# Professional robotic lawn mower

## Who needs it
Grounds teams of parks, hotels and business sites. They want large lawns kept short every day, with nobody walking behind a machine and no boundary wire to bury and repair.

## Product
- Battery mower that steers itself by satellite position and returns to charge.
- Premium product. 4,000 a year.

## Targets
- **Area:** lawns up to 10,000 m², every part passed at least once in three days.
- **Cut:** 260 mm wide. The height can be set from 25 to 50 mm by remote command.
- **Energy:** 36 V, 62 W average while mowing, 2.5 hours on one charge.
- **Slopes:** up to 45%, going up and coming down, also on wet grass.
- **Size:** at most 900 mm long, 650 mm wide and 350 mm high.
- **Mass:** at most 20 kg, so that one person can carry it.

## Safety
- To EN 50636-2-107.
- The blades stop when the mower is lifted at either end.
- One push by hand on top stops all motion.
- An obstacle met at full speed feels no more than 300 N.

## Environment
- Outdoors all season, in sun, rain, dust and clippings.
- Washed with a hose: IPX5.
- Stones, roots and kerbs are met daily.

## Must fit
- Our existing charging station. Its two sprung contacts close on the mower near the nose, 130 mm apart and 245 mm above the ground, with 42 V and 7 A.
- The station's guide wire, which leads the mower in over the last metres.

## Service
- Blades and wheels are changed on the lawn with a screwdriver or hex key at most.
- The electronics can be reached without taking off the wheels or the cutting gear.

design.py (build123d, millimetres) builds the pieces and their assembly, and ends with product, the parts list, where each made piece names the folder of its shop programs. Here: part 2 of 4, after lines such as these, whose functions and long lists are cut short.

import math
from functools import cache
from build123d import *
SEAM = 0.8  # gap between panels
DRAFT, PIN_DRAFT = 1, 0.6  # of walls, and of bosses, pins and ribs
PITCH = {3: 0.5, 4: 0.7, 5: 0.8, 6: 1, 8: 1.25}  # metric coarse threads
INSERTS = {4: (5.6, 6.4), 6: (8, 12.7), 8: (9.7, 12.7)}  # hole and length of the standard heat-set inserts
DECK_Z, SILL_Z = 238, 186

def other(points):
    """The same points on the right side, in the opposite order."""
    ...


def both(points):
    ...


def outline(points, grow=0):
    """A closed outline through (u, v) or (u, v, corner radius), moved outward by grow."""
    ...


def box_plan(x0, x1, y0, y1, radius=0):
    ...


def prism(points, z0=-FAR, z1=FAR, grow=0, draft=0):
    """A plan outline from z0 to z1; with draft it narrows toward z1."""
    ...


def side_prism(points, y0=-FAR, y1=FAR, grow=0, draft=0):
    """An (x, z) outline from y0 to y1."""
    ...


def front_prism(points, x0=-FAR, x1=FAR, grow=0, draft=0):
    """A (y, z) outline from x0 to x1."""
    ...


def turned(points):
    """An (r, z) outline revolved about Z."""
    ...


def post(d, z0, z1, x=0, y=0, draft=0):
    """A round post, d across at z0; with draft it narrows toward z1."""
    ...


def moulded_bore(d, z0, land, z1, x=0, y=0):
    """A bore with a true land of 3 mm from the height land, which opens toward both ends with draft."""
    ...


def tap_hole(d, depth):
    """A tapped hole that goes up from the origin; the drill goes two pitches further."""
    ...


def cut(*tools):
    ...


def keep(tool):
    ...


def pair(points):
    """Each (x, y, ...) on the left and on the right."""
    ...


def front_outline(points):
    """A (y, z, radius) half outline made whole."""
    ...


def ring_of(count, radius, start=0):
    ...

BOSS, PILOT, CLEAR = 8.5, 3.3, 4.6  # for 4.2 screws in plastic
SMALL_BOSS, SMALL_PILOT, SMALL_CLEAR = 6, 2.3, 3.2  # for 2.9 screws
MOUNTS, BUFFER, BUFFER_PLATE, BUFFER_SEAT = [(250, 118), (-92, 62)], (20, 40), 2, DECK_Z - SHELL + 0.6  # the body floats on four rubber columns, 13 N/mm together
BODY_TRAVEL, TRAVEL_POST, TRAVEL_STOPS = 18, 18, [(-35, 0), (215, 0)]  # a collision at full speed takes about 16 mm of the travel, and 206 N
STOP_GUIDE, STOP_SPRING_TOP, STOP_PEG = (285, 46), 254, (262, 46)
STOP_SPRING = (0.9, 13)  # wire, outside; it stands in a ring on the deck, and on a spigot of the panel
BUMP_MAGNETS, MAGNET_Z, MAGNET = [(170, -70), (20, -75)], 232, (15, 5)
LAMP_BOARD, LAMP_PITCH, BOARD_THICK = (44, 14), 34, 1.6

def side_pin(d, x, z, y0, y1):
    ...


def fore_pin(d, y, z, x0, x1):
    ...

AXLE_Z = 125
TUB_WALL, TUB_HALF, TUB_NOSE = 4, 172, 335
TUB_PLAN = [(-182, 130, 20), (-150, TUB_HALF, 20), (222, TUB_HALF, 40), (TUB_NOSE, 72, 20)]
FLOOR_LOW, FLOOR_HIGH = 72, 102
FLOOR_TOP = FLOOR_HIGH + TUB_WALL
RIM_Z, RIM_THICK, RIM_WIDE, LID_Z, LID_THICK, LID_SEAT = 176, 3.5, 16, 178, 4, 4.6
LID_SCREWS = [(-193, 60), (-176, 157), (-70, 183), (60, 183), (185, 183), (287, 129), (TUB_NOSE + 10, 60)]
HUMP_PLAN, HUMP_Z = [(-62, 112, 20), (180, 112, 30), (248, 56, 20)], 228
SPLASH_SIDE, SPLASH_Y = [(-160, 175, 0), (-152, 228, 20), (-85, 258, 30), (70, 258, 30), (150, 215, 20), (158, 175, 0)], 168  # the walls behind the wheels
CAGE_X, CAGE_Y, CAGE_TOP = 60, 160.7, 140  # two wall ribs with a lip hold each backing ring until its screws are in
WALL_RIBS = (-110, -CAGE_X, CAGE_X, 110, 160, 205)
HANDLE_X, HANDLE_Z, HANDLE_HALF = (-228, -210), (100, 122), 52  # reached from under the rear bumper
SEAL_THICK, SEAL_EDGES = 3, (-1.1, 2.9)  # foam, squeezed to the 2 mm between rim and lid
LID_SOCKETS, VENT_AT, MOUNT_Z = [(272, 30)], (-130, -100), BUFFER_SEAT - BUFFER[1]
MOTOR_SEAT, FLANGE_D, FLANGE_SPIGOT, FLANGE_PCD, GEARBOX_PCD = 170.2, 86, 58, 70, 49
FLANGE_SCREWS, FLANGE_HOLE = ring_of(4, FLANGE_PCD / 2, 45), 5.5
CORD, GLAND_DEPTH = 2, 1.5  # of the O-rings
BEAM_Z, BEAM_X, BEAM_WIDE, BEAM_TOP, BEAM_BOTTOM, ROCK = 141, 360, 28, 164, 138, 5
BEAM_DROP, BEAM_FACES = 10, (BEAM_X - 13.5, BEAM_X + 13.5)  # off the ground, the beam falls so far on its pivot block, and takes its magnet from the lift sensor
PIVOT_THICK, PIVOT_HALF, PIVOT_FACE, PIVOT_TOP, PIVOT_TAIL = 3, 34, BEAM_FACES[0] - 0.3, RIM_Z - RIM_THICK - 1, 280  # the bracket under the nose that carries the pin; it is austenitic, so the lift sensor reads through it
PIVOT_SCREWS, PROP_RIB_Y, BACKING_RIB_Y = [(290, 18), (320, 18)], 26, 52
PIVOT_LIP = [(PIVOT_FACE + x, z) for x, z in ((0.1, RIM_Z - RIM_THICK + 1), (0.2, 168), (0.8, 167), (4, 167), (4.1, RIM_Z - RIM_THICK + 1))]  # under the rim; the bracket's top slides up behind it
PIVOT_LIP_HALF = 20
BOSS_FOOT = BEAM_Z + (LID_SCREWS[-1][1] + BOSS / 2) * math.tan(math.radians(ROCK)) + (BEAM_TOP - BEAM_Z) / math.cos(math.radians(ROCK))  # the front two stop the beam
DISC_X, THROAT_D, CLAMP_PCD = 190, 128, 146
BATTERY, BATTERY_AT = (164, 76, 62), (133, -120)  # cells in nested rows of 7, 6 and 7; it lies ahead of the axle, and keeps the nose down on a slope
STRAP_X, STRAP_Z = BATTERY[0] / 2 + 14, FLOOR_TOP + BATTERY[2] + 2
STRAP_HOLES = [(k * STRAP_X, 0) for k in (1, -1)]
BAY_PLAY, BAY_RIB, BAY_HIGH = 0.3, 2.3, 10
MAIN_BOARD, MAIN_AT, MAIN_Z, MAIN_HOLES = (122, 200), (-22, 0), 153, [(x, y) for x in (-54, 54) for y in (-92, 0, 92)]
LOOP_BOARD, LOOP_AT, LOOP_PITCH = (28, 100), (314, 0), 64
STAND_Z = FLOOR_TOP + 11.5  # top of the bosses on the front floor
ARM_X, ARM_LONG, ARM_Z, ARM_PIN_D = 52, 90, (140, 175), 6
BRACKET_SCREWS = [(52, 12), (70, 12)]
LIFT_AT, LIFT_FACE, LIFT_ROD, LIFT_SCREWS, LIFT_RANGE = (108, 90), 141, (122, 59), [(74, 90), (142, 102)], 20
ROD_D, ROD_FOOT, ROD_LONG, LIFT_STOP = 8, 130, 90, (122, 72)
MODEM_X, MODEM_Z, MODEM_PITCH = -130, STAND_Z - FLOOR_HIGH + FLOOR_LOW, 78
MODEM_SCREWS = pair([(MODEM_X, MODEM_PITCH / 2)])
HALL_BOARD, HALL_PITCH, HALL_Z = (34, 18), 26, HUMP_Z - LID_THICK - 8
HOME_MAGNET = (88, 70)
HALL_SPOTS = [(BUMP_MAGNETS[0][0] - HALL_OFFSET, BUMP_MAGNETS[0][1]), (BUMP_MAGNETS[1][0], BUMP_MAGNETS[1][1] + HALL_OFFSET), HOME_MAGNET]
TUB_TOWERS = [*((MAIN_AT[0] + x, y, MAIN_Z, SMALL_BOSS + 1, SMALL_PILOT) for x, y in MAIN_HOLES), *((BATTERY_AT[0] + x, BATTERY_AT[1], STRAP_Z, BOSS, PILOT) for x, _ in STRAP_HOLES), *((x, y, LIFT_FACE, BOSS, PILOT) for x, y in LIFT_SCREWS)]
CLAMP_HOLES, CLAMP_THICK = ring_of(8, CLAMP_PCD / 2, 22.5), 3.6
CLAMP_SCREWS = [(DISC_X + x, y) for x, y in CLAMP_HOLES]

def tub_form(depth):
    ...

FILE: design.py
def handle():
    """A hollow bar behind the tub, on two cheeks that run up to the rim."""
    (rear, front), (low, high), tail = HANDLE_X, HANDLE_Z, TUB_PLAN[0][0]
    back = [(rear, high), (rear + 0.4, low, 6)]
    cheek = side_prism([(tail + 3, low), (tail + 3, RIM_Z - 2), (tail - RIM_WIDE, RIM_Z - 2), (tail - RIM_WIDE, RIM_Z - RIM_THICK), (front, high), *back])
    with BuildPart() as p:
        add(side_prism([*back, (front - 0.4, low, 6), (front, high)], -HANDLE_HALF, HANDLE_HALF))
        add([cheek & prism(box_plan(-300, 0, y - 2.3, y + 2.3), RIM_Z, low - 1, draft=PIN_DRAFT) for y in (HANDLE_HALF, -HANDLE_HALF)])
        cut(prism(box_plan(rear + 3.7, front - 3.7, 2.4 - HANDLE_HALF, HANDLE_HALF - 2.4, 2), high + 1, low + TUB_WALL, draft=DRAFT), *(post(3, low - 1, high, x, y) for x, y in pair([((rear + front) / 2, 40)])))
    return p.part


def tub_blank():
    plan = both(TUB_PLAN)
    with BuildPart() as room:
        add(tub_form(TUB_WALL))
        cut(*(post(12.5, z - 12, 60, x, y, -1.5) for x, y, z, _, _ in TUB_TOWERS))
    with BuildPart() as p:
        add(tub_form(0))
        add([prism(plan, RIM_Z - RIM_THICK, RIM_Z, RIM_WIDE), handle()])
        cut(room.part)
        cut(*(post(7.5, z - 14.5, 60, x, y, -1.5) for x, y, z, _, _ in TUB_TOWERS))
        # two lips hold the seal
        add([prism(plan, RIM_Z - 1, LID_Z, grow + 1.4).cut(prism(plan, grow=grow)) for grow in (-3, 3.4)])
        add([post(BOSS, BOSS_FOOT, LID_Z, x, y, -PIN_DRAFT) for x, y in pair(LID_SCREWS)])
        add([post(d, z, z - 13, x, y, -1) for x, y, z, d, _ in TUB_TOWERS])
        # the battery's bay: a rib at each end and one inboard; outboard it lies against the wall's ribs
        long, wide = BATTERY[0] / 2 + BAY_PLAY, BATTERY[1] / 2 + BAY_PLAY
        bay = [box_plan(long, long + BAY_RIB, -25, 25), box_plan(-long - BAY_RIB, -long, -25, 25), box_plan(-65, 25, wide, wide + BAY_RIB)]
        add([Pos(*BATTERY_AT) * prism(rib, FLOOR_TOP - 1, FLOOR_TOP + BAY_HIGH, draft=DRAFT) for rib in bay])
        # ribs across the floor and up the walls
        add([prism(box_plan(x - 0.9, x + 0.9, -TUB_HALF + 3, TUB_HALF - 3), z + 8, z - 1, draft=-0.5) for x, z in ((-50, FLOOR_LOW + TUB_WALL), (-5, FLOOR_LOW + TUB_WALL))])
        add([prism(box_plan(x - 0.7, x + 0.7, s * (TUB_HALF - 13), s * (TUB_HALF - 3.4)), RIM_Z - 10, (FLOOR_LOW if x < 0 else FLOOR_HIGH) + 2, draft=-0.5) for x in WALL_RIBS for s in (1, -1)])
        for s in (1, -1):
            add([prism(box_plan(k * (CAGE_X - 8), k * (CAGE_X + 0.6), s * CAGE_Y - 0.7, s * CAGE_Y + 0.7), CAGE_TOP, floor + 2, draft=-0.5) for k, floor in ((1, FLOOR_HIGH), (-1, FLOOR_LOW))])
            add(prism(box_plan(5 - CAGE_X, 6.6 - CAGE_X, s * CAGE_Y, s * (TUB_HALF - 3.4)), FLOOR_TOP, FLOOR_LOW + 2, draft=-0.5))  # level with the front floor, for the ring's rear ear
        # on the nose, two ribs prop the pivot bracket, and two back the beam, so that a caster that meets a kerb doesn't wrench the pivot
        for y, face, top in ((PROP_RIB_Y, PIVOT_FACE - PIVOT_THICK, PIVOT_TOP), (BACKING_RIB_Y, BEAM_X - BEAM_WIDE / 2, RIM_Z - 2)):
            edge = [(face + (z - top) * math.tan(math.radians(PIN_DRAFT)), z) for z in (BEAM_BOTTOM - BEAM_DROP - 4, RIM_Z - 2)]
            rib = side_prism([(TUB_NOSE - 3, FLOOR_TOP), (TUB_NOSE - 2, FLOOR_TOP), *edge, (TUB_NOSE - 3, RIM_Z - 2)])
            add([rib & prism(box_plan(300, 360, s * y - 1.5, s * y + 1.5), RIM_Z, FLOOR_HIGH, draft=PIN_DRAFT) for s in (1, -1)])
        add(side_prism(PIVOT_LIP) & prism(box_plan(300, 360, -PIVOT_LIP_HALF, PIVOT_LIP_HALF), RIM_Z, BEAM_TOP, draft=DRAFT))
        add([post(BOSS, STAND_Z - 2, FLOOR_TOP - 1, x, y, -1) for x, y in pair(PIVOT_SCREWS)])  # blind, so that the floor stays tight
        cut(*(post(PILOT, FLOOR_HIGH - 1, STAND_Z - 4.5, x, y) for x, y in pair(PIVOT_SCREWS)))
        add([post(BOSS, MODEM_Z, FLOOR_LOW + TUB_WALL - 1, x, y, -1) for x, y in MODEM_SCREWS])
        cut(*(post(PILOT, FLOOR_LOW + TUB_WALL, MODEM_Z + 1, x, y) for x, y in MODEM_SCREWS))
        stands = pair(BRACKET_SCREWS)
        small = pair([(LOOP_AT[0], LOOP_PITCH / 2)])
        add([post(BOSS, STAND_Z, FLOOR_TOP - 1, x, y, -1) for x, y in stands] + [post(SMALL_BOSS, STAND_Z, FLOOR_TOP - 1, x, y, -1) for x, y in small])
        add([post(SMALL_BOSS, FLOOR_HIGH - 4.5, FLOOR_HIGH + 1, x, y, -1) for x, y in CLAMP_SCREWS])
        cut(post(THROAT_D, 90, 120, DISC_X), *(post(PILOT, 160, 180, x, y) for x, y in pair(LID_SCREWS)),
            *(post(pilot, z - 12, z + 1, x, y) for x, y, z, _, pilot in TUB_TOWERS), *(post(PILOT, FLOOR_TOP, 130, x, y) for x, y in stands),
            *(post(SMALL_PILOT, FLOOR_TOP, 130, x, y) for x, y in small), *(post(SMALL_PILOT, FLOOR_HIGH - 2.5, 130, x, y) for x, y in CLAMP_SCREWS))
    return p.part


def tub_cores():
    """The seats and holes of the two motor flanges."""
    return [side_pin(FLANGE_D + 1, 0, AXLE_Z, s * MOTOR_SEAT, s * 260).fuse(side_pin(FLANGE_SPIGOT + 0.3, 0, AXLE_Z, s * 166, s * 172),
            *(side_pin(FLANGE_HOLE, x, AXLE_Z + z, s * 166, s * 172) for x, z in FLANGE_SCREWS)) for s in (1, -1)]


def make_chassis_tub():
    with BuildPart() as p:
        add(tub_blank())
        cut(*tub_cores())
    return p.part


def make_rim_seal():
    with BuildPart() as p:
        add(prism(both(TUB_PLAN), 0, SEAL_THICK, SEAL_EDGES[1]))
        cut(prism(both(TUB_PLAN), grow=SEAL_EDGES[0]))
    return p.part


def make_chassis_lid():
    plan, top, roof = both(TUB_PLAN), LID_Z + LID_THICK, HUMP_Z - LID_THICK
    halls = [(x + k * HALL_PITCH / 2, y) for x, y in HALL_SPOTS for k in (1, -1)]
    with BuildPart() as p:
        add(prism(plan, LID_Z - 4, top, RIM_WIDE + 3.2, 2))
        add(prism(both(HUMP_PLAN), top - 1, HUMP_Z, draft=3))
        fillet(p.edges().group_by(Axis.Z)[-1], 6)
        with BuildPart(mode=Mode.SUBTRACT) as room:
            add(prism(both(HUMP_PLAN), LID_Z - 1, roof, -LID_THICK + 0.16, 3))
            fillet(room.edges().group_by(Axis.Z)[-1], 3)
            add(prism(plan, LID_Z - 5, LID_Z, RIM_WIDE + 0.6, 2))
        add([side_prism(SPLASH_SIDE) & prism(box_plan(-200, 200, y - 1.9, y + 1.9), top - 1, 262, draft=0.6) for y in (SPLASH_Y, -SPLASH_Y)])
        add([post(BOSS + 1, LID_Z + LID_SEAT, top - 1, x, y, -2) for x, y in pair(LID_SCREWS)])
        # hollow towers for the buffers, each with a blind boss for its insert
        (hole, long), stud_end = INSERTS[6], MOUNT_Z - 19.5
        add([post(32, MOUNT_Z, top - 1, x, y, -2) for x, y in pair(MOUNTS)])
        cut(*(post(25, MOUNT_Z - 3.5, LID_Z - 1, x, y, -2) for x, y in pair(MOUNTS)))
        add([post(2 * hole, stud_end - 3, MOUNT_Z - 1, x, y, -PIN_DRAFT) for x, y in pair(MOUNTS)])
        cut(*(post(hole, MOUNT_Z - long, MOUNT_Z + 1, x, y).fuse(post(7.4, MOUNT_Z - 9, stud_end, x, y, PIN_DRAFT)) for x, y in pair(MOUNTS)))
        # two hollow posts stand in holes of the deck, and end the body's travel
        add([post(TRAVEL_POST, DECK_Z + 3, HUMP_Z - 1, x, y, -1) for x, y in TRAVEL_STOPS])
        cut(*(post(TRAVEL_POST - 7, DECK_Z - 0.5, roof - 1, x, y, -1) for x, y in TRAVEL_STOPS))
        add([post(SMALL_BOSS, HALL_Z, roof + 1, x, y, -1) for x, y in halls])
        add(post(SMALL_BOSS, CARRIAGE_Z[1] + LIFT_RANGE, roof + 1, *LIFT_STOP, -1))  # the carriage's upper stop
        cut(*(post(CLEAR, 170, 190, x, y) for x, y in pair(LID_SCREWS)), *(post(SMALL_PILOT, 200, roof + 1, x, y) for x, y in [*halls, LIFT_STOP]),
            *(post(16.2, 170, 190, x, y) for x, y in pair(LID_SOCKETS)), post(12.2, 170, 190, *VENT_AT))
    return p.part


STRAP_THICK, FOAM_THICK, FOAM_X = 3, 3, BATTERY[0] / 2 - 20
STRAP_PLAN = box_plan(-STRAP_X - 9, STRAP_X + 9, -12, 12, 4)


def make_battery_strap():
    with BuildPart() as p:
        add(prism(STRAP_PLAN, 0, STRAP_THICK))
        with Locations(*STRAP_HOLES):
            Hole(CLEAR / 2)
    return p.part


FOAM_PLAN = box_plan(-12, 12, -15, 15, 3)


def make_battery_pad():
    with BuildPart() as p:
        add(prism(FOAM_PLAN, 0, FOAM_THICK))
    return p.part


# ---------------------------------------------------------------- drive wheels: Z is the axle, counted from the mower's middle
WHEEL_R, LUGS, TREAD_R, RIM_R, COVER_R = AXLE_Z, 20, 118.5, 113, 102
WHEEL_IN, WHEEL_FACE, WEB_Z = 210, 252, 231
TAB_PLAN, TAB_ANGLES = [(82, -10.5), (112.5, -34.5), (117.5, -12), (117.5, 12), (112.5, 34.5), (82, 10.5)], (90, 210, 330)
BUTTRESS_PLAN = TAB_PLAN[:2] + TAB_PLAN[-2:]
HUB_AF, HUB_Z, SHAFT_AF, HUB_PLAY = 22, (214, WEB_Z - 3), 10, 0.1
COVER_SEAT, NUT_FOOT, NUT_TOP = 255, 243, 268
BACKING_THICK, BACKING_D, BACKING_BORE = 3, 81, FLANGE_SPIGOT + 1
BACKING_EARS = box_plan(1.5 - CAGE_X, CAGE_X - 1.5, FLOOR_TOP + 0.3 - AXLE_Z, 8, 3)
FLANGE_Z, FLANGE_STEP = (166.5, MOTOR_SEAT, 175, 213), 80  # gearbox face, seat, back of the plate, nose; the step for the O-ring lies outside the screws
WHEEL_SPACER = (16, 12.2, 17)  # outside, bore, length: between the inner rings of the two 6001 bearings
WHEEL_BEARINGS = (FLANGE_Z[0] + 4, FLANGE_Z[0] + 12 + WHEEL_SPACER[2])
FLANGE_BORE, FLANGE_BORE_END, FLANGE_LAND = 27.98, WHEEL_BEARINGS[1] + 8, 20  # the outer bearing is pressed against the land
WHEEL_SEAL, SEAL_BORE = (12, 22, 7), 21.98  # it has a bore of its own, beyond the land
GEARBOX_SCREWS, GEARBOX_TAP, FLANGE_BOSS_Z = ring_of(4, GEARBOX_PCD / 2), 8, FLANGE_Z[2] + 1
MOTOR_Z = (34, 98)  # the motor; the gearbox goes on to the flange
BRAKE_D, BRAKE_Z = 28, MOTOR_Z[0] - 25  # the spring-applied brake on the motor's tail, and where it ends
GEAR_RATIO = 150
RIM_FACE = [(RIM_R - 0.2, WHEEL_IN), (RIM_R + 0.2, WHEEL_FACE - 3), (TREAD_R - 0.4, WHEEL_FACE - 3), (TREAD_R - 0.5, WHEEL_FACE - 1), (TREAD_R - 1.2, WHEEL_FACE)]  # the tyre is moulded onto it
CLAMP_BOSS = (12, 14.4)  # the hand nut clamps the wheel through these rings


def hexagon(flats):
    return ring_of(6, flats / math.sqrt(3))


def make_wheel_rim():
    tabs = lambda depth: [Rot(0, 0, a) * prism(TAB_PLAN, WHEEL_FACE + 1.5 - depth, 215, -depth, -2) for a in TAB_ANGLES]
    with BuildPart() as room:
        add(turned([(0, 200), (RIM_R - 3, 200), (RIM_R - 3.6, WHEEL_FACE - 3), (COVER_R + 3.3, WHEEL_FACE - 3), (COVER_R + 2.6, WEB_Z - 3), (0, WEB_Z - 3)]))
        add([t & post(2 * COVER_R + 10, 200, 260) for t in tabs(3)])
    with BuildPart() as p:
        add(turned([(0, WHEEL_IN), *RIM_FACE, (COVER_R + 0.6, WHEEL_FACE, 0.6), (COVER_R - 0.1, WEB_Z), (0, WEB_Z)]))
        cut(*(Rot(0, 0, a) * prism(BUTTRESS_PLAN[:1] + [(122, -42), (122, 42)] + BUTTRESS_PLAN[-1:], WHEEL_FACE + 1, WHEEL_FACE - SEAM, SEAM, 2) for a in TAB_ANGLES))  # a seam beside each tab
        add([t & turned([(0, WEB_Z - 1), (RIM_R - 2, WEB_Z - 1), (RIM_R - 2, WHEEL_FACE - 1), (TREAD_R - 1.8, WHEEL_FACE - 1), (TREAD_R - 2.6, 260), (0, 260)]) for t in tabs(0)])
        cut(room.part)
        add(prism(hexagon(HUB_AF + 6), HUB_Z[0], WEB_Z - 2, draft=-DRAFT))
        rib = prism(box_plan(HUB_AF / 2, RIM_R - 2, -0.9, 0.9), WEB_Z - 13, WHEEL_FACE - 2, draft=-PIN_DRAFT).cut(post(2 * COVER_R + 3.5, WEB_Z - 2, 260))
        add([Rot(0, 0, a) * rib for a in range(0, 360, 60)])
        cut(prism(hexagon(HUB_AF - 0.06), 200, HUB_Z[1]), post(8.4, 200, 240))
    return p.part


def tread_half(way):
    """The tread from its middle to one edge, with its row of lugs."""
    mid = (WHEEL_IN + WHEEL_FACE - 3) / 2
    edge = mid + way * (mid - WHEEL_IN)
    lug = prism([(TREAD_R - 2, -3.6), (WHEEL_R - 0.02, -2), (WHEEL_R - 0.02, 2), (TREAD_R - 2, 3.6)], mid, edge - way * 3, draft=DRAFT)
    return [post(2 * TREAD_R, mid, edge, draft=DRAFT), *(Rot(0, 0, -90 + (k + (way < 0) / 2) * 360 / LUGS) * lug for k in range(LUGS))]


def make_tyre():
    with BuildPart() as p:
        add(tread_half(1) + tread_half(-1))
        cut(turned([(0, WHEEL_IN), *RIM_FACE[:2], (0, WHEEL_FACE - 3)]))
    return p.part


def wheel_cover_form(depth):
    """Six spokes fall from the hub into a dish. A bevelled buttress stands on each side of the rim's tabs."""
    land, inset = WHEEL_FACE - 0.5, 2 * (depth > 0)
    face = [(0, COVER_SEAT), (33.5 + inset, COVER_SEAT), (34.5 + inset, 259), (38, 259.5), (77, 256.5, 50), (91, 249.5), (96, land), (COVER_R - 0.4 - 1.1 * inset, land)]
    floor = turned([(0, 230), (130, 230), (130, 262), (92, 262), (91, 249.5 - depth), (73, 244 - depth), (0, 244 - depth)])
    pocket = prism([(36.5, 0, 7), (108, -54.5), (108, 54.5)], 261, 240, depth, 13).cut(floor)
    buttress = prism(BUTTRESS_PLAN, land - depth, 242 - depth, 2 - depth / 4, -60) & post(2 * 98, 230, 260)
    with BuildPart() as p:
        add(turned([(r, z - depth, *bend) for r, z, *bend in face] + [(face[-1][0] + 0.3, 238 - depth), (0, 238 - depth)]))
        cut(*(Rot(0, 0, a) * pocket for a in range(0, 360, 60)))
        add([Rot(0, 0, a) * buttress for a in TAB_ANGLES])
    return p.part


def make_wheel_cover():
    with BuildPart() as p:
        add(wheel_cover_form(0))
        cut(wheel_cover_form(2.5))
        add(turned([(CLAMP_BOSS[0] + 0.3, WEB_Z), (CLAMP_BOSS[1] - 0.3, WEB_Z), *((r, COVER_SEAT - 1) for r in CLAMP_BOSS[::-1])]))
        cut(post(19, 240, 260), *(Rot(0, 0, a) * prism(TAB_PLAN, 262, 230, 0.1, -2) for a in TAB_ANGLES))
    return p.part


def make_hand_nut():
    part = 259.8  # the wings' underside

    def form(depth):
        wing = [(15, -17.5), (45, -7.5, 3.5), (45, 7.5, 3.5), (15, 17.5)]
        return [turned([(0, part - 2 * depth), (33 - depth, part - 2 * depth), (33 - depth * 1.2, part + 0.5), (25 - depth / 2, NUT_TOP - depth, 2), (0, NUT_TOP - depth)]),
                *(Rot(0, 0, a) * prism(wing, part - 2 * depth, NUT_TOP - 1.5 - depth, -depth + 0.3 * depth, 10) for a in (30, 150, 270))]

    with BuildPart() as p:
        add(form(0))
        cut(*form(2.5))
        add(turned([(CLAMP_BOSS[0] + 0.2, COVER_SEAT), (CLAMP_BOSS[1] - 0.2, COVER_SEAT), *((r, NUT_TOP - 2) for r in CLAMP_BOSS[::-1])]))
        hole, long = INSERTS[8]
        add(post(17, NUT_FOOT, NUT_TOP - 2, draft=-0.5))
        cut(post(hole, NUT_FOOT + 7, NUT_FOOT + long), post(hole, NUT_FOOT + 7, 240, draft=-PIN_DRAFT), post(9.2, NUT_FOOT + long, NUT_TOP - 2.5, draft=DRAFT))
    return p.part


def make_wheel_hub():
    with BuildPart() as p:
        add(prism(hexagon(HUB_AF), *HUB_Z))
        cut(prism(hexagon(SHAFT_AF + HUB_PLAY)))
    return p.part


def flange_casting(stock=0.0):
    face, seat, back, nose = FLANGE_Z
    bore, land, seal, seal_floor = FLANGE_BORE / 2, FLANGE_LAND / 2, SEAL_BORE / 2, nose - WHEEL_SEAL[2]
    inside = [(seal - 0.6 * stock, nose + stock), (seal - 1.2 * stock, seal_floor + stock), (land - stock, seal_floor + stock), (land - 0.8 * stock, FLANGE_BORE_END - stock), (bore - 2.8 * stock, FLANGE_BORE_END - stock)]
    with BuildPart() as p:
        add(turned([(bore - 0.6 * stock, face - stock), (FLANGE_SPIGOT / 2 + stock / 2, face - stock), (FLANGE_SPIGOT / 2 + stock, seat - stock), (FLANGE_D / 2, seat - stock), (FLANGE_D / 2 - 0.1, back),
                    (27, back, 1), (26, face + 4, 1.5), (18.8, face + 4, 1.5), (17.8, FLANGE_BORE_END + 2.5, 2), (15, FLANGE_BORE_END + 4, 1), (14.85, nose + stock), *inside]))
        add([post(11, back - 1, FLANGE_BOSS_Z, x, y, 2) for x, y in FLANGE_SCREWS])
        rib = side_prism([(16, face + 3), (27, face + 3), (27, back - 1), (40, back - 1), (40, back + 1), (16, FLANGE_BORE_END - 2)]) & prism(box_plan(0, 50, -1.9, 1.9), face + 2, nose, draft=1.5)
        add([Rot(0, 0, a) * rib for a in range(0, 360, 90)] + [post(7, face + 3, back + 2.5, x, y, 2) for x, y in GEARBOX_SCREWS])
    return p.part


def make_motor_flange():
    face, nose = FLANGE_Z[0], FLANGE_Z[3]
    with BuildPart() as p:
        add(flange_casting())
        cut(*(turned([(0, z), (d / 2 + 0.5, z), (d / 2, z + way * 0.5), (0, z + way * 0.5)]) for d, z, way in ((FLANGE_BORE, face, 1), (SEAL_BORE, nose, -1))))
        cut(turned(box_plan(FLANGE_STEP / 2, FLANGE_D, face, MOTOR_SEAT + GLAND_DEPTH)))
        cut(*(Pos(x, y, face) * tap_hole(3, GEARBOX_TAP) for x, y in GEARBOX_SCREWS), *(post(FLANGE_HOLE, face, nose, x, y) for x, y in FLANGE_SCREWS))
    return p.part


def make_wheel_spacer():
    outside, bore, long = WHEEL_SPACER
    return ring(bore, outside, long)


def backing_outline():
    with BuildSketch() as s:
        Circle(BACKING_D / 2)
        add(Face(outline(BACKING_EARS)))
    return s.sketch.face()


def backing_holes():
    """The ring lies on the tub's drafted wall, so its holes lean by as much, and stand square to the flange."""
    return [Pos(x, y, BACKING_THICK) * Rot(-DRAFT, 0, 0) for x, y in FLANGE_SCREWS]


def make_backing_ring():
    with BuildPart() as p:
        with BuildSketch():
            add(backing_outline())
            Circle(BACKING_BORE / 2, mode=Mode.SUBTRACT)
        extrude(amount=BACKING_THICK)
        cut(*(at * post(5, 1, -BACKING_THICK - 1) for at in backing_holes()))  # M5
    return p.part


def make_wheel_motor():
    with BuildPart() as p:
        add(turned([(0, BRAKE_Z), (BRAKE_D / 2 - 1, BRAKE_Z), (BRAKE_D / 2, BRAKE_Z + 1), (BRAKE_D / 2, MOTOR_Z[0]), (20, MOTOR_Z[0]), (21, MOTOR_Z[0] + 1), (21, MOTOR_Z[1]), (2.6, MOTOR_Z[1]), (2.6, MOTOR_Z[1] - 5), (11.3, MOTOR_Z[1] - 5),
                    (11.3, MOTOR_Z[0] + 10), (2.6, MOTOR_Z[0] + 10), (2.6, BRAKE_Z + 4), (0, BRAKE_Z + 4)]))
    return p.part


def make_wheel_rotor():
    with BuildPart() as p:
        add(turned([(0, BRAKE_Z + 4.1), (2.55, BRAKE_Z + 4.1), (2.55, MOTOR_Z[0] + 10.1), (11, MOTOR_Z[0] + 10.1), (11, MOTOR_Z[1] - 5.1), (2.55, MOTOR_Z[1] - 5.1), (2.55, MOTOR_Z[1] + 2), (4.5, MOTOR_Z[1] + 2), (4.5, MOTOR_Z[1] + 14), (0, MOTOR_Z[1] + 14)]))  # with the first sun gear
    return p.part


def make_gearbox():
    face, start = FLANGE_Z[0], MOTOR_Z[1]
    with BuildPart() as p:
        add(turned([(5, start), (21, start), (21, face - 4), (28, face - 4), (28, face), (13.97, face), (13.97, WHEEL_BEARINGS[0]), (12, WHEEL_BEARINGS[0]), (12, face), (7.55, face), (7.55, face - 6), (17, face - 6), (17, start + 14), (5, start + 14)]))
        cut(*(post(3.4, face - 5, face + 1, x, y) for x, y in GEARBOX_SCREWS))
    return p.part

def make_wheel_shaft():
    """The gearbox's planet carriers and output shaft. The bearings' inner rings lie between its shoulder and a DIN 471 circlip."""
    face = FLANGE_Z[0]
    with BuildPart() as p:
        add(turned([(0, MOTOR_Z[1] + 14.1), (16.8, MOTOR_Z[1] + 14.1), (16.8, face - 6.1), (7.5, face - 6.1), (7.5, WHEEL_BEARINGS[0]), (5.985, WHEEL_BEARINGS[0]), (5.985, HUB_Z[0] - 0.6), (5.8, HUB_Z[0]), (4, HUB_Z[0]), (4, 256), (3.3, 257), (0, 257)]))
        cut(turned(box_plan(CIRCLIP_GROOVE / 2, 7, FLANGE_BORE_END, FLANGE_BORE_END + CIRCLIP_T + 0.1)))
        add(prism(hexagon(SHAFT_AF), HUB_Z[0], HUB_Z[1] - 1))
    return p.part


# ---------------------------------------------------------------- front beam and casters but for the wheels
SWIVEL_AT, TRAIL, CASTER_R, CASTER_HALF = (380, 160), 35, 60, 14
STEM_D, STEM_BEND = 10, 15
SPACER, BEARING_SEAT = 11, 21.9 / 2  # between the two bearings of a swivel or a wheel; the moulded seat of a 6900 bearing
SWIVEL_BEARINGS, CASTER_SEAT = (BEAM_TOP - 12 - SPACER, BEAM_TOP - 6), SPACER / 2 + 6
STEM_PATH = [(0, 0, BEAM_TOP - 0.2), (0, 0, 126), (-8, 35, 111), (-TRAIL, 35, CASTER_R), (-TRAIL, 0.2 - CASTER_SEAT, CASTER_R)]
BEAM_PLAN = [(BEAM_X + BEAM_WIDE / 2, 76, 40), (SWIVEL_AT[0] + 9, SWIVEL_AT[1] - 6), (SWIVEL_AT[0] - 12, SWIVEL_AT[1] + 1), (BEAM_X - BEAM_WIDE / 2, 82, 40)]
BEAM_RIB, BEAM_BAYS = 2, [(-12, 12, 12), (-12, 12, 46), (-12, 12, 80), (-3, 19, 114), (6, 26, 148)]  # rear and front wall from BEAM_X, y; two ribs cross in each bay, and keep a caster from twisting the beam
BLOCK_SIDE, BLOCK_PLAY, BLOCK_BORE, BLOCK_X = 18, 0.2, 12, (BEAM_FACES[0] - 0.1, BEAM_FACES[1] + 0.1)
WINDOW_Z = (BEAM_Z - BLOCK_SIDE / 2, BEAM_Z + BLOCK_SIDE / 2 + BEAM_DROP)  # on the ground, the block bears on the window's sill
KEEL_HALF, KEEL_Z, LIFT_MAGNET_Z = 13.5, 110, 120
PIVOT_D, PIVOT_HEAD, PIVOT_END, BEAM_WASHER = BLOCK_BORE - 0.1, (18, 3), BEAM_FACES[1] + 0.3, (6.4, 36, 3)
PIVOT_TAP, STEM_TAP = 12, 10  # depths of M6
PIVOT_BEND, PIVOT_CORNER = 4, 6
PIVOT_SEAT = PIVOT_FACE - PIVOT_THICK
PIVOT_PROFILE = [(0, PIVOT_SEAT - PIVOT_HEAD[1]), (PIVOT_HEAD[0] / 2, PIVOT_SEAT - PIVOT_HEAD[1]), (PIVOT_HEAD[0] / 2, PIVOT_SEAT), (PIVOT_D / 2, PIVOT_SEAT), (PIVOT_D / 2, PIVOT_END - 0.6), (PIVOT_D / 2 - 0.6, PIVOT_END), (0, PIVOT_END)]


def beam_rib(start, end):
    way = Vector(end) - Vector(start)
    return Plane(start, x_dir=way, z_dir=(0, 0, 1)) * prism(box_plan(-2, way.length + 2, -BEAM_RIB / 2, BEAM_RIB / 2), KEEL_Z + 10, 170, draft=-0.5)


def beam_blank():
    plan, rear, front = [*BEAM_PLAN, *other(BEAM_PLAN)], BEAM_X - BEAM_WIDE / 2, BEAM_X + BEAM_WIDE / 2
    keel = [(KEEL_HALF - 0.3, KEEL_Z, 0), (KEEL_HALF, WINDOW_Z[0] - 6, 0), (34, BEAM_BOTTOM, 0), (34, BEAM_TOP, 0)]
    with BuildPart() as p:
        add(prism(plan, BEAM_BOTTOM, BEAM_TOP, draft=0.7))
        add(prism(box_plan(rear, front, -50, 50), BEAM_BOTTOM, KEEL_Z, draft=0.7) & front_prism(front_outline(keel)))
        add([post(30, BEAM_BOTTOM, BEAM_TOP, x, y, 0.7) for x, y in pair([SWIVEL_AT])])
        with BuildPart(mode=Mode.SUBTRACT):
            add(prism(plan, KEEL_Z - 1, BEAM_TOP - 4, -3.3, 1))
            for wall in (0, 1):
                cut(*(beam_rib((BEAM_X + a[wall], s * a[2]), (BEAM_X + b[1 - wall], s * b[2])) for a, b in zip(BEAM_BAYS, BEAM_BAYS[1:]) for s in (1, -1)))
            cut(prism(box_plan(300, 420, 0.3 - KEEL_HALF, KEEL_HALF - 0.3), KEEL_Z - 2, 170, draft=-PIN_DRAFT))
            cut(*(post(28, BEAM_BOTTOM - 2, 170, x, y, -0.6) for x, y in pair([SWIVEL_AT])))
        cut(prism(box_plan(BEAM_FACES[0] + MAGNET[1] + 3, BEAM_FACES[1] - 3.5, 4 - KEEL_HALF, KEEL_HALF - 4, 2), KEEL_Z - 1, WINDOW_Z[0] - 4, draft=DRAFT))
        lower, upper = SWIVEL_BEARINGS
        cut(*(Pos(x, y) * turned([(0, 130), (11.6, 130), (11.3, lower - 0.5), (BEARING_SEAT, lower), (BEARING_SEAT, lower + 6), (9.5, lower + 6), (9.7, upper), (BEARING_SEAT, upper), (BEARING_SEAT, 170), (0, 170)]) for x, y in pair([SWIVEL_AT])))
    return p.part


def beam_cores():
    """The two flat faces that guide the beam, the window for the block, and the magnet's pocket."""
    (rear, front), half = BEAM_FACES, BLOCK_SIDE / 2 + BLOCK_PLAY
    face, window = box_plan(-PIVOT_HALF - 4, PIVOT_HALF + 4, KEEL_Z - 1, BEAM_TOP + 1), box_plan(-half, half, *WINDOW_Z)
    pocket = box_plan(-MAGNET[0] / 2, MAGNET[0] / 2, LIFT_MAGNET_Z - MAGNET[0] / 2, LIFT_MAGNET_Z + MAGNET[0] / 2, 1)
    return [front_prism(face, front, 460).fuse(front_prism(window, BEAM_X, front + 1)),
            front_prism(face, 280, rear).fuse(front_prism(window, rear - 1, BEAM_X), front_prism(pocket, rear - 1, rear + MAGNET[1] + 0.3, 0.1))]


def make_front_beam():
    with BuildPart() as p:
        add(beam_blank())
        cut(*beam_cores())
    return p.part


def make_pivot_block():
    with BuildPart() as p:
        with BuildSketch(Plane.XY.offset(BLOCK_X[0])):
            Rectangle(BLOCK_SIDE, BLOCK_SIDE)
            Circle(BLOCK_BORE / 2, mode=Mode.SUBTRACT)
        extrude(amount=BLOCK_X[1] - BLOCK_X[0])
    return p.part


def make_pivot_bracket():
    t, foot = PIVOT_THICK, FLOOR_HIGH - PIVOT_THICK
    with BuildPart() as p:
        add(side_prism([(PIVOT_TAIL, foot), (PIVOT_FACE, foot, PIVOT_BEND + t), (PIVOT_FACE, PIVOT_TOP), (PIVOT_SEAT, PIVOT_TOP), (PIVOT_SEAT, FLOOR_HIGH, PIVOT_BEND), (PIVOT_TAIL, FLOOR_HIGH)], -PIVOT_HALF, PIVOT_HALF))
        fillet(p.edges().filter_by(Axis.Z).group_by(Axis.X)[0] + p.edges().filter_by(Axis.X).group_by(Axis.Z)[-1], PIVOT_CORNER)
        cut(fore_pin(BLOCK_BORE, 0, BEAM_Z, PIVOT_SEAT - 1, PIVOT_FACE + 1), *(post(CLEAR, foot - 1, FLOOR_HIGH + 1, x, y) for x, y in pair(PIVOT_SCREWS)))
    return p.part


def make_pivot_pin():
    with BuildPart() as p:
        add(turned(PIVOT_PROFILE))
        cut(Pos(0, 0, PIVOT_END) * Rot(180, 0, 0) * tap_hole(6, PIVOT_TAP))
    return p.part


def make_beam_washer():
    return ring(*BEAM_WASHER)


def make_caster_stem():
    with BuildPart() as p:
        with BuildLine() as path:
            FilletPolyline(*STEM_PATH, radius=STEM_BEND)
        with BuildSketch(Plane.XY.offset(STEM_PATH[0][2])):
            Circle(STEM_D / 2)
        sweep(path=path.line)
        cut(*(Plane(end, z_dir=way) * tap_hole(6, STEM_TAP) for end, way in ((STEM_PATH[0], (0, 0, -1)), (STEM_PATH[-1], (0, 1, 0)))))
    return p.part


COLLAR, COLLAR_BORE = (13, 4), STEM_D + 0.1


def sleeve(long):
    with BuildPart() as p:
        with BuildSketch():
            Circle(COLLAR[0] / 2)
            Circle(COLLAR_BORE / 2, mode=Mode.SUBTRACT)
        extrude(amount=long)
    return p.part


def make_stem_collar():
    return sleeve(COLLAR[1])


def make_bearing_spacer():
    return sleeve(SPACER)


def make_caster_hub():
    half, rim = CASTER_HALF, CASTER_R - 6
    side = [(9.5, 0), (9.7, SPACER / 2), (BEARING_SEAT, SPACER / 2), (BEARING_SEAT, CASTER_SEAT), (11.4, half), (14, half), (14.3, 1.5), (33, 1.5), (33.2, half - 5), (34.8, half - 5), (35, 1.5), (rim - 3.3, 1.5), (rim - 3, half), (rim - 0.3, half), (rim, 0)]
    with BuildPart() as p:
        add(turned(side + [(r, -z) for r, z in side[-2:0:-1]]))
        add([Rot(0, 0, a) * prism(box_plan(13, rim - 2, -1, 1), 0, way * (half - 3), draft=1) for a in range(0, 360, 60) for way in (1, -1)])
    return p.part


def make_caster_tyre():
    half, rim = CASTER_HALF, CASTER_R - 6
    side = [(rim, 0), (rim - 0.3, half), (rim + 2.5, half, 2), (CASTER_R - 0.2, 7, 14), (CASTER_R, 0)]
    with BuildPart() as p:
        add(turned(side + [(s[0], -s[1], *s[2:]) for s in side[-2:0:-1]]))
    return p.part


# ---------------------------------------------------------------- cutting head, drawn at a cut of 40 mm, about its spindle
CUT_Z, CUT_D, BLADES, BLADE_PIVOT = 40, 260, 5, 102
BLADE = (35, 18, 0.6)
BLADE_REACH = round(math.sqrt((CUT_D / 2) ** 2 - (BLADE[1] / 2) ** 2) - BLADE_PIVOT, 1)
BLADE_BEVEL, BLADE_HOLE = 18, 5.4
DISC_FOOT, DISC_TOP, SKID_Z = CUT_Z + 0.6, 58, 43
SKID_THICK, SKID_R, SKID_PCD, SKID_HOLE, SKID_DISH = 1.5, 93, 34, 19.5, 8  # the screws lie up in the dish, off the ground
DISC_SEAT = DISC_TOP - 2.95  # the disc screw draws bearing, spacer and washer solid against this step of the hub, not through the plastic
HUB_TOP, HUB_BORE, HUB_TAP, DOWEL_R, DOWEL_HOLE = 72, (8.02, 12), 12, 13, 3.98
CROSS_PIN, CROSS_PIN_Z = (3, 16), 66.5  # through hub and motor shaft
HUB_DRILL = (7.8, HUB_BORE[1] + 0.6)  # ahead of the reamer
HUB_END = SKID_Z + 0.6  # short of the bearing's face, so that the screw's washer always bears on the inner ring
HUB_PROFILE = [(0, HUB_END), (4.5, HUB_END), (5, HUB_END + 0.5), (5, DISC_SEAT), (6.5, DISC_SEAT), (6.5, DISC_TOP), (18, DISC_TOP), (18, DISC_TOP + 5), (9, DISC_TOP + 5), (9, HUB_TOP - 0.5), (8.5, HUB_TOP), (0, HUB_TOP)]
HEAD_FLOOR, HEAD_TOP, HEAD_R, LEG_Z, LEG_R, SPINDLE_PCD = 82, 184, 37.2, 71.5, 29.5, 38
NECK_R, NECK_TOP = 34.2, 97  # the bellows' inner bead lies under the housing's shoulder
LUG_Y, RAIL_Y, RAIL_HIGH = (23, 27.5), (28, 33), 14
GUARD_R = 138
CLIP_Y, CLIP_GROOVE = RAIL_Y[1] + 0.2, (5, 0.75)  # groove for a DIN 6799 clip, size 5
HOOK_Y, HOOK_GROOVE = 39, 1.2
CARRIAGE_Z, CARRIAGE_SLEEVE = (182, 185.5), (170, 192)
LEVER_Y, LEVER_REACH, LEVER_PIN_D, LEVER_PIN_SEAT = (46, 49.5), 88, 5, 12
FLOAT = 18.5  # the head rises freely off the lever's rubber until its guard meets the tub, by when the skid plate is above the bumper's hem
PIN_GROOVES = [(CLIP_Y, CLIP_GROOVE[1]), (HOOK_Y - HOOK_GROOVE / 2, HOOK_GROOVE)]  # inner edge, width
PIN_ENDS = [(44, PIN_GROOVES), (35.5, PIN_GROOVES[:1])]  # from the middle; the long end takes the spring's hook, or lies on the lever
AXLE_ENDS = [(52.5, [PIN_GROOVES[0], (LEVER_Y[1] + 0.2, CLIP_GROOVE[1])]), PIN_ENDS[0]]  # the lever's axle has a third clip, outside the lever
STOP_RUBBER = (6, 10, 8)
LEVER_PEG = -2 * math.degrees(math.asin((ARM_PIN_D + STOP_RUBBER[1]) / 4 / ARM_LONG))
BRACKET_THICK, BRACKET_END, BRACKET_HOLE, PIN_BORE = 2, 77, ARM_PIN_D + 0.1, ARM_PIN_D + 0.2  # all four pins slide into bracket, arms and housing by hand


def housing_blank():
    x = ARM_X + ARM_LONG - DISC_X
    with BuildPart() as p:
        add([post(2 * HEAD_R, NECK_TOP, HEAD_TOP, draft=-0.6), post(2 * NECK_R, NECK_TOP, HEAD_FLOOR, draft=0.6)])
        add([prism(box_plan(x - 8, -22, s * (LUG_Y[0] + 0.5), s * (LUG_Y[1] - 0.5)), ARM_Z[0] - 8, HEAD_TOP, draft=-0.5) for s in (1, -1)])
        add([post(BOSS, LEG_Z, HEAD_FLOOR + 1, x, y, -1) for x, y in ring_of(4, LEG_R)] + [post(27.5, HEAD_FLOOR - 8.5, HEAD_FLOOR + 1, draft=-1)])
        cut(post(2 * HEAD_R - 6, NECK_TOP + 3, HEAD_TOP + 1, draft=-0.6), post(2 * NECK_R - 6, NECK_TOP + 4, HEAD_FLOOR + 3, draft=0.6), post(21.9, 70, HEAD_FLOOR - 1.2), post(16.1, 70, 90),
            prism(box_plan(-4.5, 4.5, -50, -25), HEAD_TOP - 24, HEAD_TOP + 1, draft=-1),  # for the motor's lead
            *(post(PILOT, 70, LEG_Z + 11.5, x, y) for x, y in ring_of(4, LEG_R)), *(post(4.5, 70, 90, x, y) for x, y in ring_of(4, SPINDLE_PCD / 2, 45)))
    return p.part


def housing_cores():
    return [side_pin(PIN_BORE, ARM_X + ARM_LONG - DISC_X, z, s * 21, s * 100) for s in (1, -1) for z in ARM_Z]


def make_motor_housing():
    with BuildPart() as p:
        add(housing_blank())
        cut(*housing_cores())
    return p.part


def make_cutting_motor():
    face = HEAD_FLOOR + 3
    with BuildPart() as p:
        add(turned([(4.05, face - 2), (8, face - 2), (8, face), (28.5, face), (28.5, face + 58, 2), (0, face + 58), (0, face + 50), (14.3, face + 50), (14.3, face + 10), (4.05, face + 10)]))
        cut(*(post(4, face - 1, face + 8, x, y) for x, y in ring_of(4, SPINDLE_PCD / 2, 45)))
    return p.part


def make_cutting_rotor():
    face = HEAD_FLOOR + 3
    with BuildPart() as p:
        add(turned([(0, HUB_TOP - 11), (4, HUB_TOP - 11), (4, face + 10.1), (14, face + 10.1), (14, face + 49.9), (0, face + 49.9)]))
        cut(side_pin(CROSS_PIN[0], 0, CROSS_PIN_Z, -5, 5))
    return p.part


def make_disc_hub():
    with BuildPart() as p:
        add(turned(HUB_PROFILE))
        cut(post(HUB_BORE[0], HUB_TOP - HUB_BORE[1], 80), post(HUB_DRILL[0], HUB_TOP - HUB_DRILL[1], 80), Pos(0, 0, HUB_PROFILE[0][1]) * tap_hole(6, HUB_TAP), post(6 - PITCH[6], 40, 80))
        cut(side_pin(CROSS_PIN[0], 0, CROSS_PIN_Z, -20, 20), *(post(DOWEL_HOLE, 50, 70, x, y) for x, y in ring_of(2, DOWEL_R)))
    return p.part


def make_cutting_disc():
    rim, deck = BLADE_PIVOT + 8, 48
    with BuildPart() as p:
        add(turned([(6.55, DISC_TOP - 3), (20, DISC_TOP - 3, 3), (34, deck - 3, 8), (rim - 2.6, deck - 3), (rim - 2.4, DISC_FOOT + 0.6), (rim, DISC_FOOT + 0.6), (rim - 0.2, deck, 2), (35, deck, 5), (21, DISC_TOP, 6), (6.55, DISC_TOP)]))
        add([post(12.6, DISC_FOOT, deck - 2, x, y, -1) for x, y in ring_of(BLADES, BLADE_PIVOT)])
        add([Rot(0, 0, k * 360 / BLADES) * (side_prism([(24, deck + 2), (38, deck - 1), (94, deck - 1), (94, deck + 0.5), (24, DISC_TOP - 3)]) & prism(box_plan(0, 99, -1.1, 1.1), 40, 60, draft=1)) for k in range(BLADES)])
        cut(*(post(INSERTS[4][0], 30, deck + 1, x, y) for x, y in ring_of(BLADES, BLADE_PIVOT)), *(post(4.1, 50, 60, x, y) for x, y in ring_of(2, DOWEL_R)))
    return p.part


BLADE_PLAN = box_plan(BLADE_REACH - BLADE[0], BLADE_REACH, -BLADE[1] / 2, BLADE[1] / 2, 0.5)


def make_blade():
    half, thick = BLADE[1] / 2, BLADE[2]
    with BuildPart() as p:
        add(prism(BLADE_PLAN, 0, thick))
        keep(front_prism([(-half, 0), (half, 0), (half - 1 / math.tan(math.radians(BLADE_BEVEL)), 1), (1 / math.tan(math.radians(BLADE_BEVEL)) - half, 1)]))  # two edges, as the disc runs both ways
        Hole(BLADE_HOLE / 2)
    return p.part


def make_skid_hub():
    with BuildPart() as p:
        add(turned([(BEARING_SEAT, SKID_Z), (21, SKID_Z), (20.9, SKID_Z + 2.5), (14, SKID_Z + 2.5), (13.8, SKID_Z + 7.5), (9.7, SKID_Z + 7.5), (9.7, SKID_Z + 6), (BEARING_SEAT, SKID_Z + 6)]))
        add([post(SMALL_BOSS + 0.6, SKID_Z + 1, SKID_Z + 8.5, x, y, 1) for x, y in ring_of(3, SKID_PCD / 2 - 0.4)])
        cut(*(post(SMALL_PILOT, 30, 60, x, y) for x, y in ring_of(3, SKID_PCD / 2)))
    return p.part


SKID_SOLE, SKID_RIM = SKID_Z - SKID_THICK - SKID_DISH, 12
SKID_UNDER = [(0, SKID_Z - SKID_THICK, 0), (25, SKID_Z - SKID_THICK, 10), (46, SKID_SOLE, 20), (SKID_R - 14, SKID_SOLE, 20), (SKID_R + 20, SKID_SOLE + 34 * math.tan(math.radians(SKID_RIM)), 0)]


def skid_die(lift=0):
    """All that lies under the skid plate, or under a face so much higher."""
    under = [(-10, SKID_UNDER[0][1]), *SKID_UNDER[1:], (SKID_UNDER[-1][0], 10), (-10, 10)]
    section = Face(outline(under, lift)) & Face(outline(box_plan(0, SKID_UNDER[-1][0] - 2, 10, 60)))
    return Solid.revolve(Plane.XZ * section.face(), 360, Axis.Z)


def make_skid_plate():
    with BuildPart() as p:
        add(skid_die(SKID_THICK))
        cut(skid_die())
        keep(post(2 * SKID_R, 20, 60))
        cut(post(SKID_HOLE, 20, 60), *(post(SMALL_CLEAR, 20, 60, x, y) for x, y in ring_of(3, SKID_PCD / 2)))
    return p.part


def make_disc_guard():
    """It is screwed solid to the housing's legs; its collar then squeezes the bellows' inner bead by a quarter."""
    top = NECK_TOP - GLAND_DEPTH
    collar = [(NECK_R - 0.05, LEG_Z), (NECK_R + 0.2, top), (NECK_R + 2.4, top), (NECK_R + 2.65, LEG_Z)]
    with BuildPart() as p:
        add(turned([(22, LEG_Z), *collar, (44, LEG_Z, 10), (GUARD_R - 3, 61, 8), (GUARD_R, CUT_Z + 6), (GUARD_R - 2.5, CUT_Z + 6), (GUARD_R - 5.1, 58.7, 5.5), (43.9, LEG_Z - 2.5, 7.5), (22, LEG_Z - 2.5)]))
        with Locations((0, 0, LEG_Z)):
            with PolarLocations(LEG_R, 4):
                Hole(CLEAR / 2)
    return p.part


BELLOWS_WALL, BEAD_R = 0.8, 68.5


def make_bellows():
    """A diaphragm of 40 Shore A with two deep folds and a bead at each edge, between the tub's floor and the motor housing. It pushes back with 2.5 N at the lowest cut."""
    z, t, hub, foot = FLOOR_TOP, BELLOWS_WALL, NECK_R - 0.1, NECK_TOP - CORD
    low, high = z - 19, z + 3
    bead = [(BEAD_R, z), (BEAD_R - 0.1, z + CORD, 0.5), (BEAD_R - 3.1, z + CORD, 0.5), (BEAD_R - 3.2, z + t)]
    top = [(62.5, z + t, 2.2), (59.7, low + t, 1.7), (54.2, low + t, 1.7), (51.8, high, 2.5), (45.6, high, 2.5), (44, foot + t, 1.4), (hub + 3.1, foot + t), (hub + 3, NECK_TOP, 0.5), (hub + 0.05, NECK_TOP)]
    under = [(hub, foot), (44.7, foot, 2.2), (46.3, high - t, 1.7), (51.1, high - t, 1.7), (53.5, low, 2.5), (60.4, low, 2.5), (63.2, z, 1.4)]
    with BuildPart() as p:
        add(turned(bead + top + under))
    return p.part


def make_clamp_ring():
    """It is screwed down solid; its rebate squeezes the bellows' bead, inside the screws."""
    inner, outer = THROAT_D / 2, CLAMP_PCD / 2 + 6
    with BuildPart() as p:
        add(turned([(inner + 0.7, GLAND_DEPTH), (BEAD_R + 0.7, GLAND_DEPTH), (BEAD_R + 0.8, 0), (outer, 0), (outer - 0.1, CLAMP_THICK), (inner + 2.8, CLAMP_THICK), (inner + 2.7, 6), (inner + 0.5, 6)]))
        with Locations(*CLAMP_HOLES):
            Cylinder(SMALL_CLEAR / 2, 20, mode=Mode.SUBTRACT)
    return p.part


def arm_blank():
    half = RAIL_HIGH / 2
    rail = side_prism([(-half, -half), (ARM_LONG + half, -half), (ARM_LONG + half - 0.3, half, 6), (0.3 - half, half, 6)])
    with BuildPart() as p:
        add([rail & prism(box_plan(-20, 120, s * RAIL_Y[0], s * RAIL_Y[1]), -half, half + 1, draft=0.6) for s in (1, -1)])
        add(prism(box_plan(16, ARM_LONG - 14, -RAIL_Y[0] - 1, RAIL_Y[0] + 1), -half, 3 - half))
        add([prism(box_plan(x - 1.1, x + 1.1, -RAIL_Y[0] - 1, RAIL_Y[0] + 1), 1 - half, 3, draft=1) for x in (19, ARM_LONG / 2, ARM_LONG - 17)])
    return p.part


def arm_cores():
    return [side_pin(PIN_BORE, x, 0, s * (RAIL_Y[0] - 1), s * 100) for s in (1, -1) for x in (0, ARM_LONG)]


def make_parallel_arm():
    with BuildPart() as p:
        add(arm_blank())
        cut(*arm_cores())
    return p.part


def grooved_pin(ends):
    r, root = ARM_PIN_D / 2, CLIP_GROOVE[0] / 2
    upper, lower = ([(0, end), (r - 0.5, end), (r, end - 0.5), *(point for z, wide in grooves[::-1] for point in ((r, z + wide), (root, z + wide), (root, z), (r, z)))] for end, grooves in ends)
    with BuildPart() as p:
        add(turned(upper + [(x, -z) for x, z in lower[::-1]]))
    return p.part


def make_arm_pin():
    return grooved_pin(PIN_ENDS)


def make_lever_axle():
    return grooved_pin(AXLE_ENDS)


BRACKET_EAR = [(ARM_X - 10, STAND_Z), (BRACKET_END, STAND_Z), (BRACKET_END, STAND_Z + 9), (ARM_X + 11, STAND_Z + 12, 3), (ARM_X + 11, ARM_Z[1] + 10, 8), (ARM_X - 10, ARM_Z[1] + 10, 8)]


def make_arm_bracket():
    y, t, z = LUG_Y[1], BRACKET_THICK, STAND_Z
    with BuildPart() as p:
        add(front_prism([(-y, 200), (-y, z, 2 * t), (y, z, 2 * t), (y, 200), (y - t, 200), (y - t, z + t, t), (t - y, z + t, t), (t - y, 200)]))
        keep(side_prism([(x, h - 1 if h == z else h, *r) for x, h, *r in BRACKET_EAR]))
        cut(*(side_pin(BRACKET_HOLE, ARM_X, h, -40, 40) for h in ARM_Z), *(post(CLEAR, 100, 130, x, y) for x, y in pair(BRACKET_SCREWS)))
    return p.part


RELIEF_LONG = math.hypot(ARM_LONG, ARM_Z[1] - ARM_Z[0]) - ARM_PIN_D
RELIEF_SPRING = (0.8, 9)  # wire, outside
STEPPER_PITCH, NUT_PCD = 31, 16


def make_relief_spring():
    wire, outside = RELIEF_SPRING
    return ring(outside - 2 * wire, outside, RELIEF_LONG)


def make_stop_spring():
    wire, outside = STOP_SPRING
    return ring(outside - 2 * wire, outside, STOP_SPRING_TOP - DECK_Z)


ROD_SEAT = (ROD_D - 0.06, ROD_FOOT, CARRIAGE_SLEEVE[0] - LIFT_RANGE)  # reamed; the boss's top is the carriage's lower stop


def lift_frame_blank():
    x, y = LIFT_AT
    (ax, ay), (bx, by), (rx, ry) = *LIFT_SCREWS, LIFT_ROD
    with BuildPart() as p:
        add(prism([(ax - 7, ay - 7, 4), (x - 21, y - 22, 4), (rx - 7, ry - 8, 5), (rx + 9, ry - 8, 5), (bx + 7, by - 5, 5), (bx + 7, by + 10, 5), (x - 21, y + 22, 4), (ax - 7, ay + 7, 4)], LIFT_FACE, LIFT_FACE + 3))
        add([post(14, LIFT_FACE + 1, z, rx, ry, 1) for z in ROD_SEAT[1:]])
        cut(post(22.2, 130, 160, x, y), moulded_bore(ROD_SEAT[0] - 0.4, ROD_FOOT - 1, LIFT_FACE, 160, rx, ry), *(post(CLEAR, 130, 160, *s) for s in LIFT_SCREWS),
            *(post(3.4, 130, 160, x + u, y + v) for u, v in ring_of(4, STEPPER_PITCH / math.sqrt(2), 45)))
    return p.part


def make_lift_frame():
    with BuildPart() as p:
        add(lift_frame_blank())
        cut(post(*ROD_SEAT, *LIFT_ROD))
    return p.part


def carriage_blank():
    (x, y), (low, high), leg, side = LIFT_AT, CARRIAGE_Z, ARM_X + LEVER_REACH, LEVER_Y[1] + 0.7
    back = side + LEVER_PIN_SEAT + 2.5
    with BuildPart() as p:
        add(prism([(x + 12, y + 13, 10), (x - 13, y + 13, 10), (HOME_MAGNET[0] - 8, HOME_MAGNET[1] - 6, 6), (LIFT_ROD[0] - 8, side, 4), (leg + 5, side), (leg + 5, back + 2, 2)], low, high))
        add([post(13, high, CARRIAGE_SLEEVE[1], *LIFT_ROD, 1), post(13, low, CARRIAGE_SLEEVE[0], *LIFT_ROD, 1), post(SMALL_BOSS + 0.5, low, low - 3.5, *HOME_MAGNET, 1)])
        add(prism(box_plan(leg - 5, leg + 5, side, back), low, ARM_Z[1] - 5, draft=0.6))
        cut(prism(box_plan(leg - 2.3, leg + 2.3, side + 2.7, back - 2.7, 1), high + 1, ARM_Z[1] + 5, draft=DRAFT))
        cut(post(10.4, 170, 200, x, y), moulded_bore(ROD_D + 0.2, 160, low, 200, *LIFT_ROD), post(SMALL_PILOT, 170, 200, *HOME_MAGNET), *(post(3.4, 170, 200, x + u, y + v) for u, v in ring_of(4, NUT_PCD / 2)))
    return p.part


def carriage_core():
    return side_pin(LEVER_PIN_D - 0.08, ARM_X + LEVER_REACH, ARM_Z[1], LEVER_Y[1] + 0.8 + LEVER_PIN_SEAT, 0)


def make_height_carriage():
    with BuildPart() as p:
        add(carriage_blank())
        cut(carriage_core())
    return p.part


def make_height_lever():
    """Drawn along X from its pivot; Z points to the arms. The carriage's pin runs in the slot, and the upper arm's front pin lies on the peg."""
    thick, hub, rest = LEVER_Y[1] - LEVER_Y[0], LEVER_Y[0] - CLIP_Y - 0.9, Rot(0, 0, LEVER_PEG) * Pos(ARM_LONG, 0)
    with BuildPart() as p:
        add(prism([(-9, -9, 7), (60, -9, 20), (84, -15, 4), (100, -15, 5), (100, 9, 5), (-9, 9, 7)], 0, -thick, draft=DRAFT))
        add([post(12, 0, hub, draft=0.5), rest * post(STOP_RUBBER[0] + 0.3, 0, 10, draft=0.5)])
        add(prism(box_plan(5, 76, -1.1, 1.1), 0, 6, draft=DRAFT))
        cut(moulded_bore(ARM_PIN_D - 0.1, -5, 3, hub + 1), rest * post(2.6, 11, -5, draft=0.6))
        with BuildSketch(Pos(LEVER_REACH + 1, 0)):
            SlotCenterToCenter(4, LEVER_PIN_D + 0.2)
        extrude(amount=-thick, mode=Mode.SUBTRACT)
    return p.part


def make_stop_rubber():
    return ring(*STOP_RUBBER)


def make_stepper():
    with BuildPart() as p:
        with BuildSketch():
            Rectangle(42.3, 42.3)
            chamfer(vertices(), 4.5)
        extrude(amount=-34)
        add(post(22, 0, 2))
        cut(post(8.1, -20, 3), *(post(3, -4.5, 1, u, v) for u, v in ring_of(4, STEPPER_PITCH / math.sqrt(2), 45)))
    return p.part


def make_lead_screw():
    with BuildPart() as p:
        add(post(8, -20, 75))
    return p.part


def make_lead_nut():
    with BuildPart() as p:
        add(turned([(4, -3.5), (11, -3.5), (11, 0), (5.1, 0), (5.1, 11.5), (4, 11.5)]))
        cut(*(post(3, -5, 1, u, v) for u, v in ring_of(4, NUT_PCD / 2)))
    return p.part


# ---------------------------------------------------------------- boards
BOARD_CORNER = 2


def board(size, holes):
    with BuildPart() as p:
        with BuildSketch():
            RectangleRounded(*size, BOARD_CORNER)
            with Locations(*holes):
                Circle(SMALL_CLEAR / 2, mode=Mode.SUBTRACT)
        extrude(amount=BOARD_THICK)
    return p.part


DRIVERS = {"Left wheel": (18, 44), "Cutting motor": (18, 0), "Right wheel": (18, -44)}  # in a row, under one heat sink
DRIVER_PLUG, DRIVER_HIGH, SINK_GAP = 25, 3.5, 4  # from a driver to its socket; the thermal pad fills the rest of the gap
SINK_AT, SINK_WIDE, SINK_LONG, SINK_BASE, SINK_HIGH = DRIVERS["Cutting motor"], 32, 140, 4, 16
SINK_SCREWS, SINK_TAP = [(SINK_AT[0], y) for y in (-66, -22, 22, 66)], 6
SINK_FINS = [(0, 3, 10), (7.8, 9.8, SINK_HIGH), (14, SINK_WIDE / 2, SINK_HIGH)]  # from, to, height; the middle rib takes the screws
SINK_SECTION = [p for a, b, high in SINK_FINS for p in ((a, SINK_BASE), (a, high), (b, high), (b, SINK_BASE))][2:-1] + [(SINK_WIDE / 2, 0)]
SINK_SECTION += [(-x, z) for x, z in SINK_SECTION[::-1]]
MAIN_SOCKETS = {  # x, y, turn
    "Battery": (-22, 90, 0), "Charging contacts": (-4, 90, 0), **{name: (x + DRIVER_PLUG, y, 90) for name, (x, y) in DRIVERS.items()},
    "Height motor": (46, 82, 90), "Body": (-10, -90, 0), "Lid sensors": (20, -92, 0), "Loop board": (38, -92, 0), "Modem": (46, -80, 0)}
HALL_SOCKET, LOOP_SOCKET = (0, -5.2, 0), (-9, 0, 90)
LAMP_PADS_Y, LIFT_SENSOR = -4.5, (11.75, 0)  # the lift sensor stands at the board's edge, and reads the beam's magnet through the tub's wall
LAMP_HOLES, HALL_HOLES, LOOP_HOLES = [(k * LAMP_PITCH / 2, 0) for k in (1, -1)], [(k * HALL_PITCH / 2, 0) for k in (1, -1)], pair([(0, LOOP_PITCH / 2)])


def make_main_board():
    return board(MAIN_BOARD, MAIN_HOLES + SINK_SCREWS)


def make_heat_sink():
    with BuildPart() as p:
        add(side_prism(SINK_SECTION, -SINK_LONG / 2, SINK_LONG / 2))
        cut(*(Pos(0, y) * tap_hole(3, SINK_TAP) for _, y in SINK_SCREWS))
    return p.part


def make_lamp_board():
    return board(LAMP_BOARD, LAMP_HOLES)


def make_hall_board():
    return board(HALL_BOARD, HALL_HOLES)


def make_loop_board():
    return board(LOOP_BOARD, LOOP_HOLES)


# ---------------------------------------------------------------- bought units and standard parts
def round_part(profile):
    with BuildPart() as p:
        add(turned(profile))
    return p.part


def ring(bore, outside, high):
    return round_part([(bore / 2, 0), (outside / 2, 0), (outside / 2, high), (bore / 2, high)])
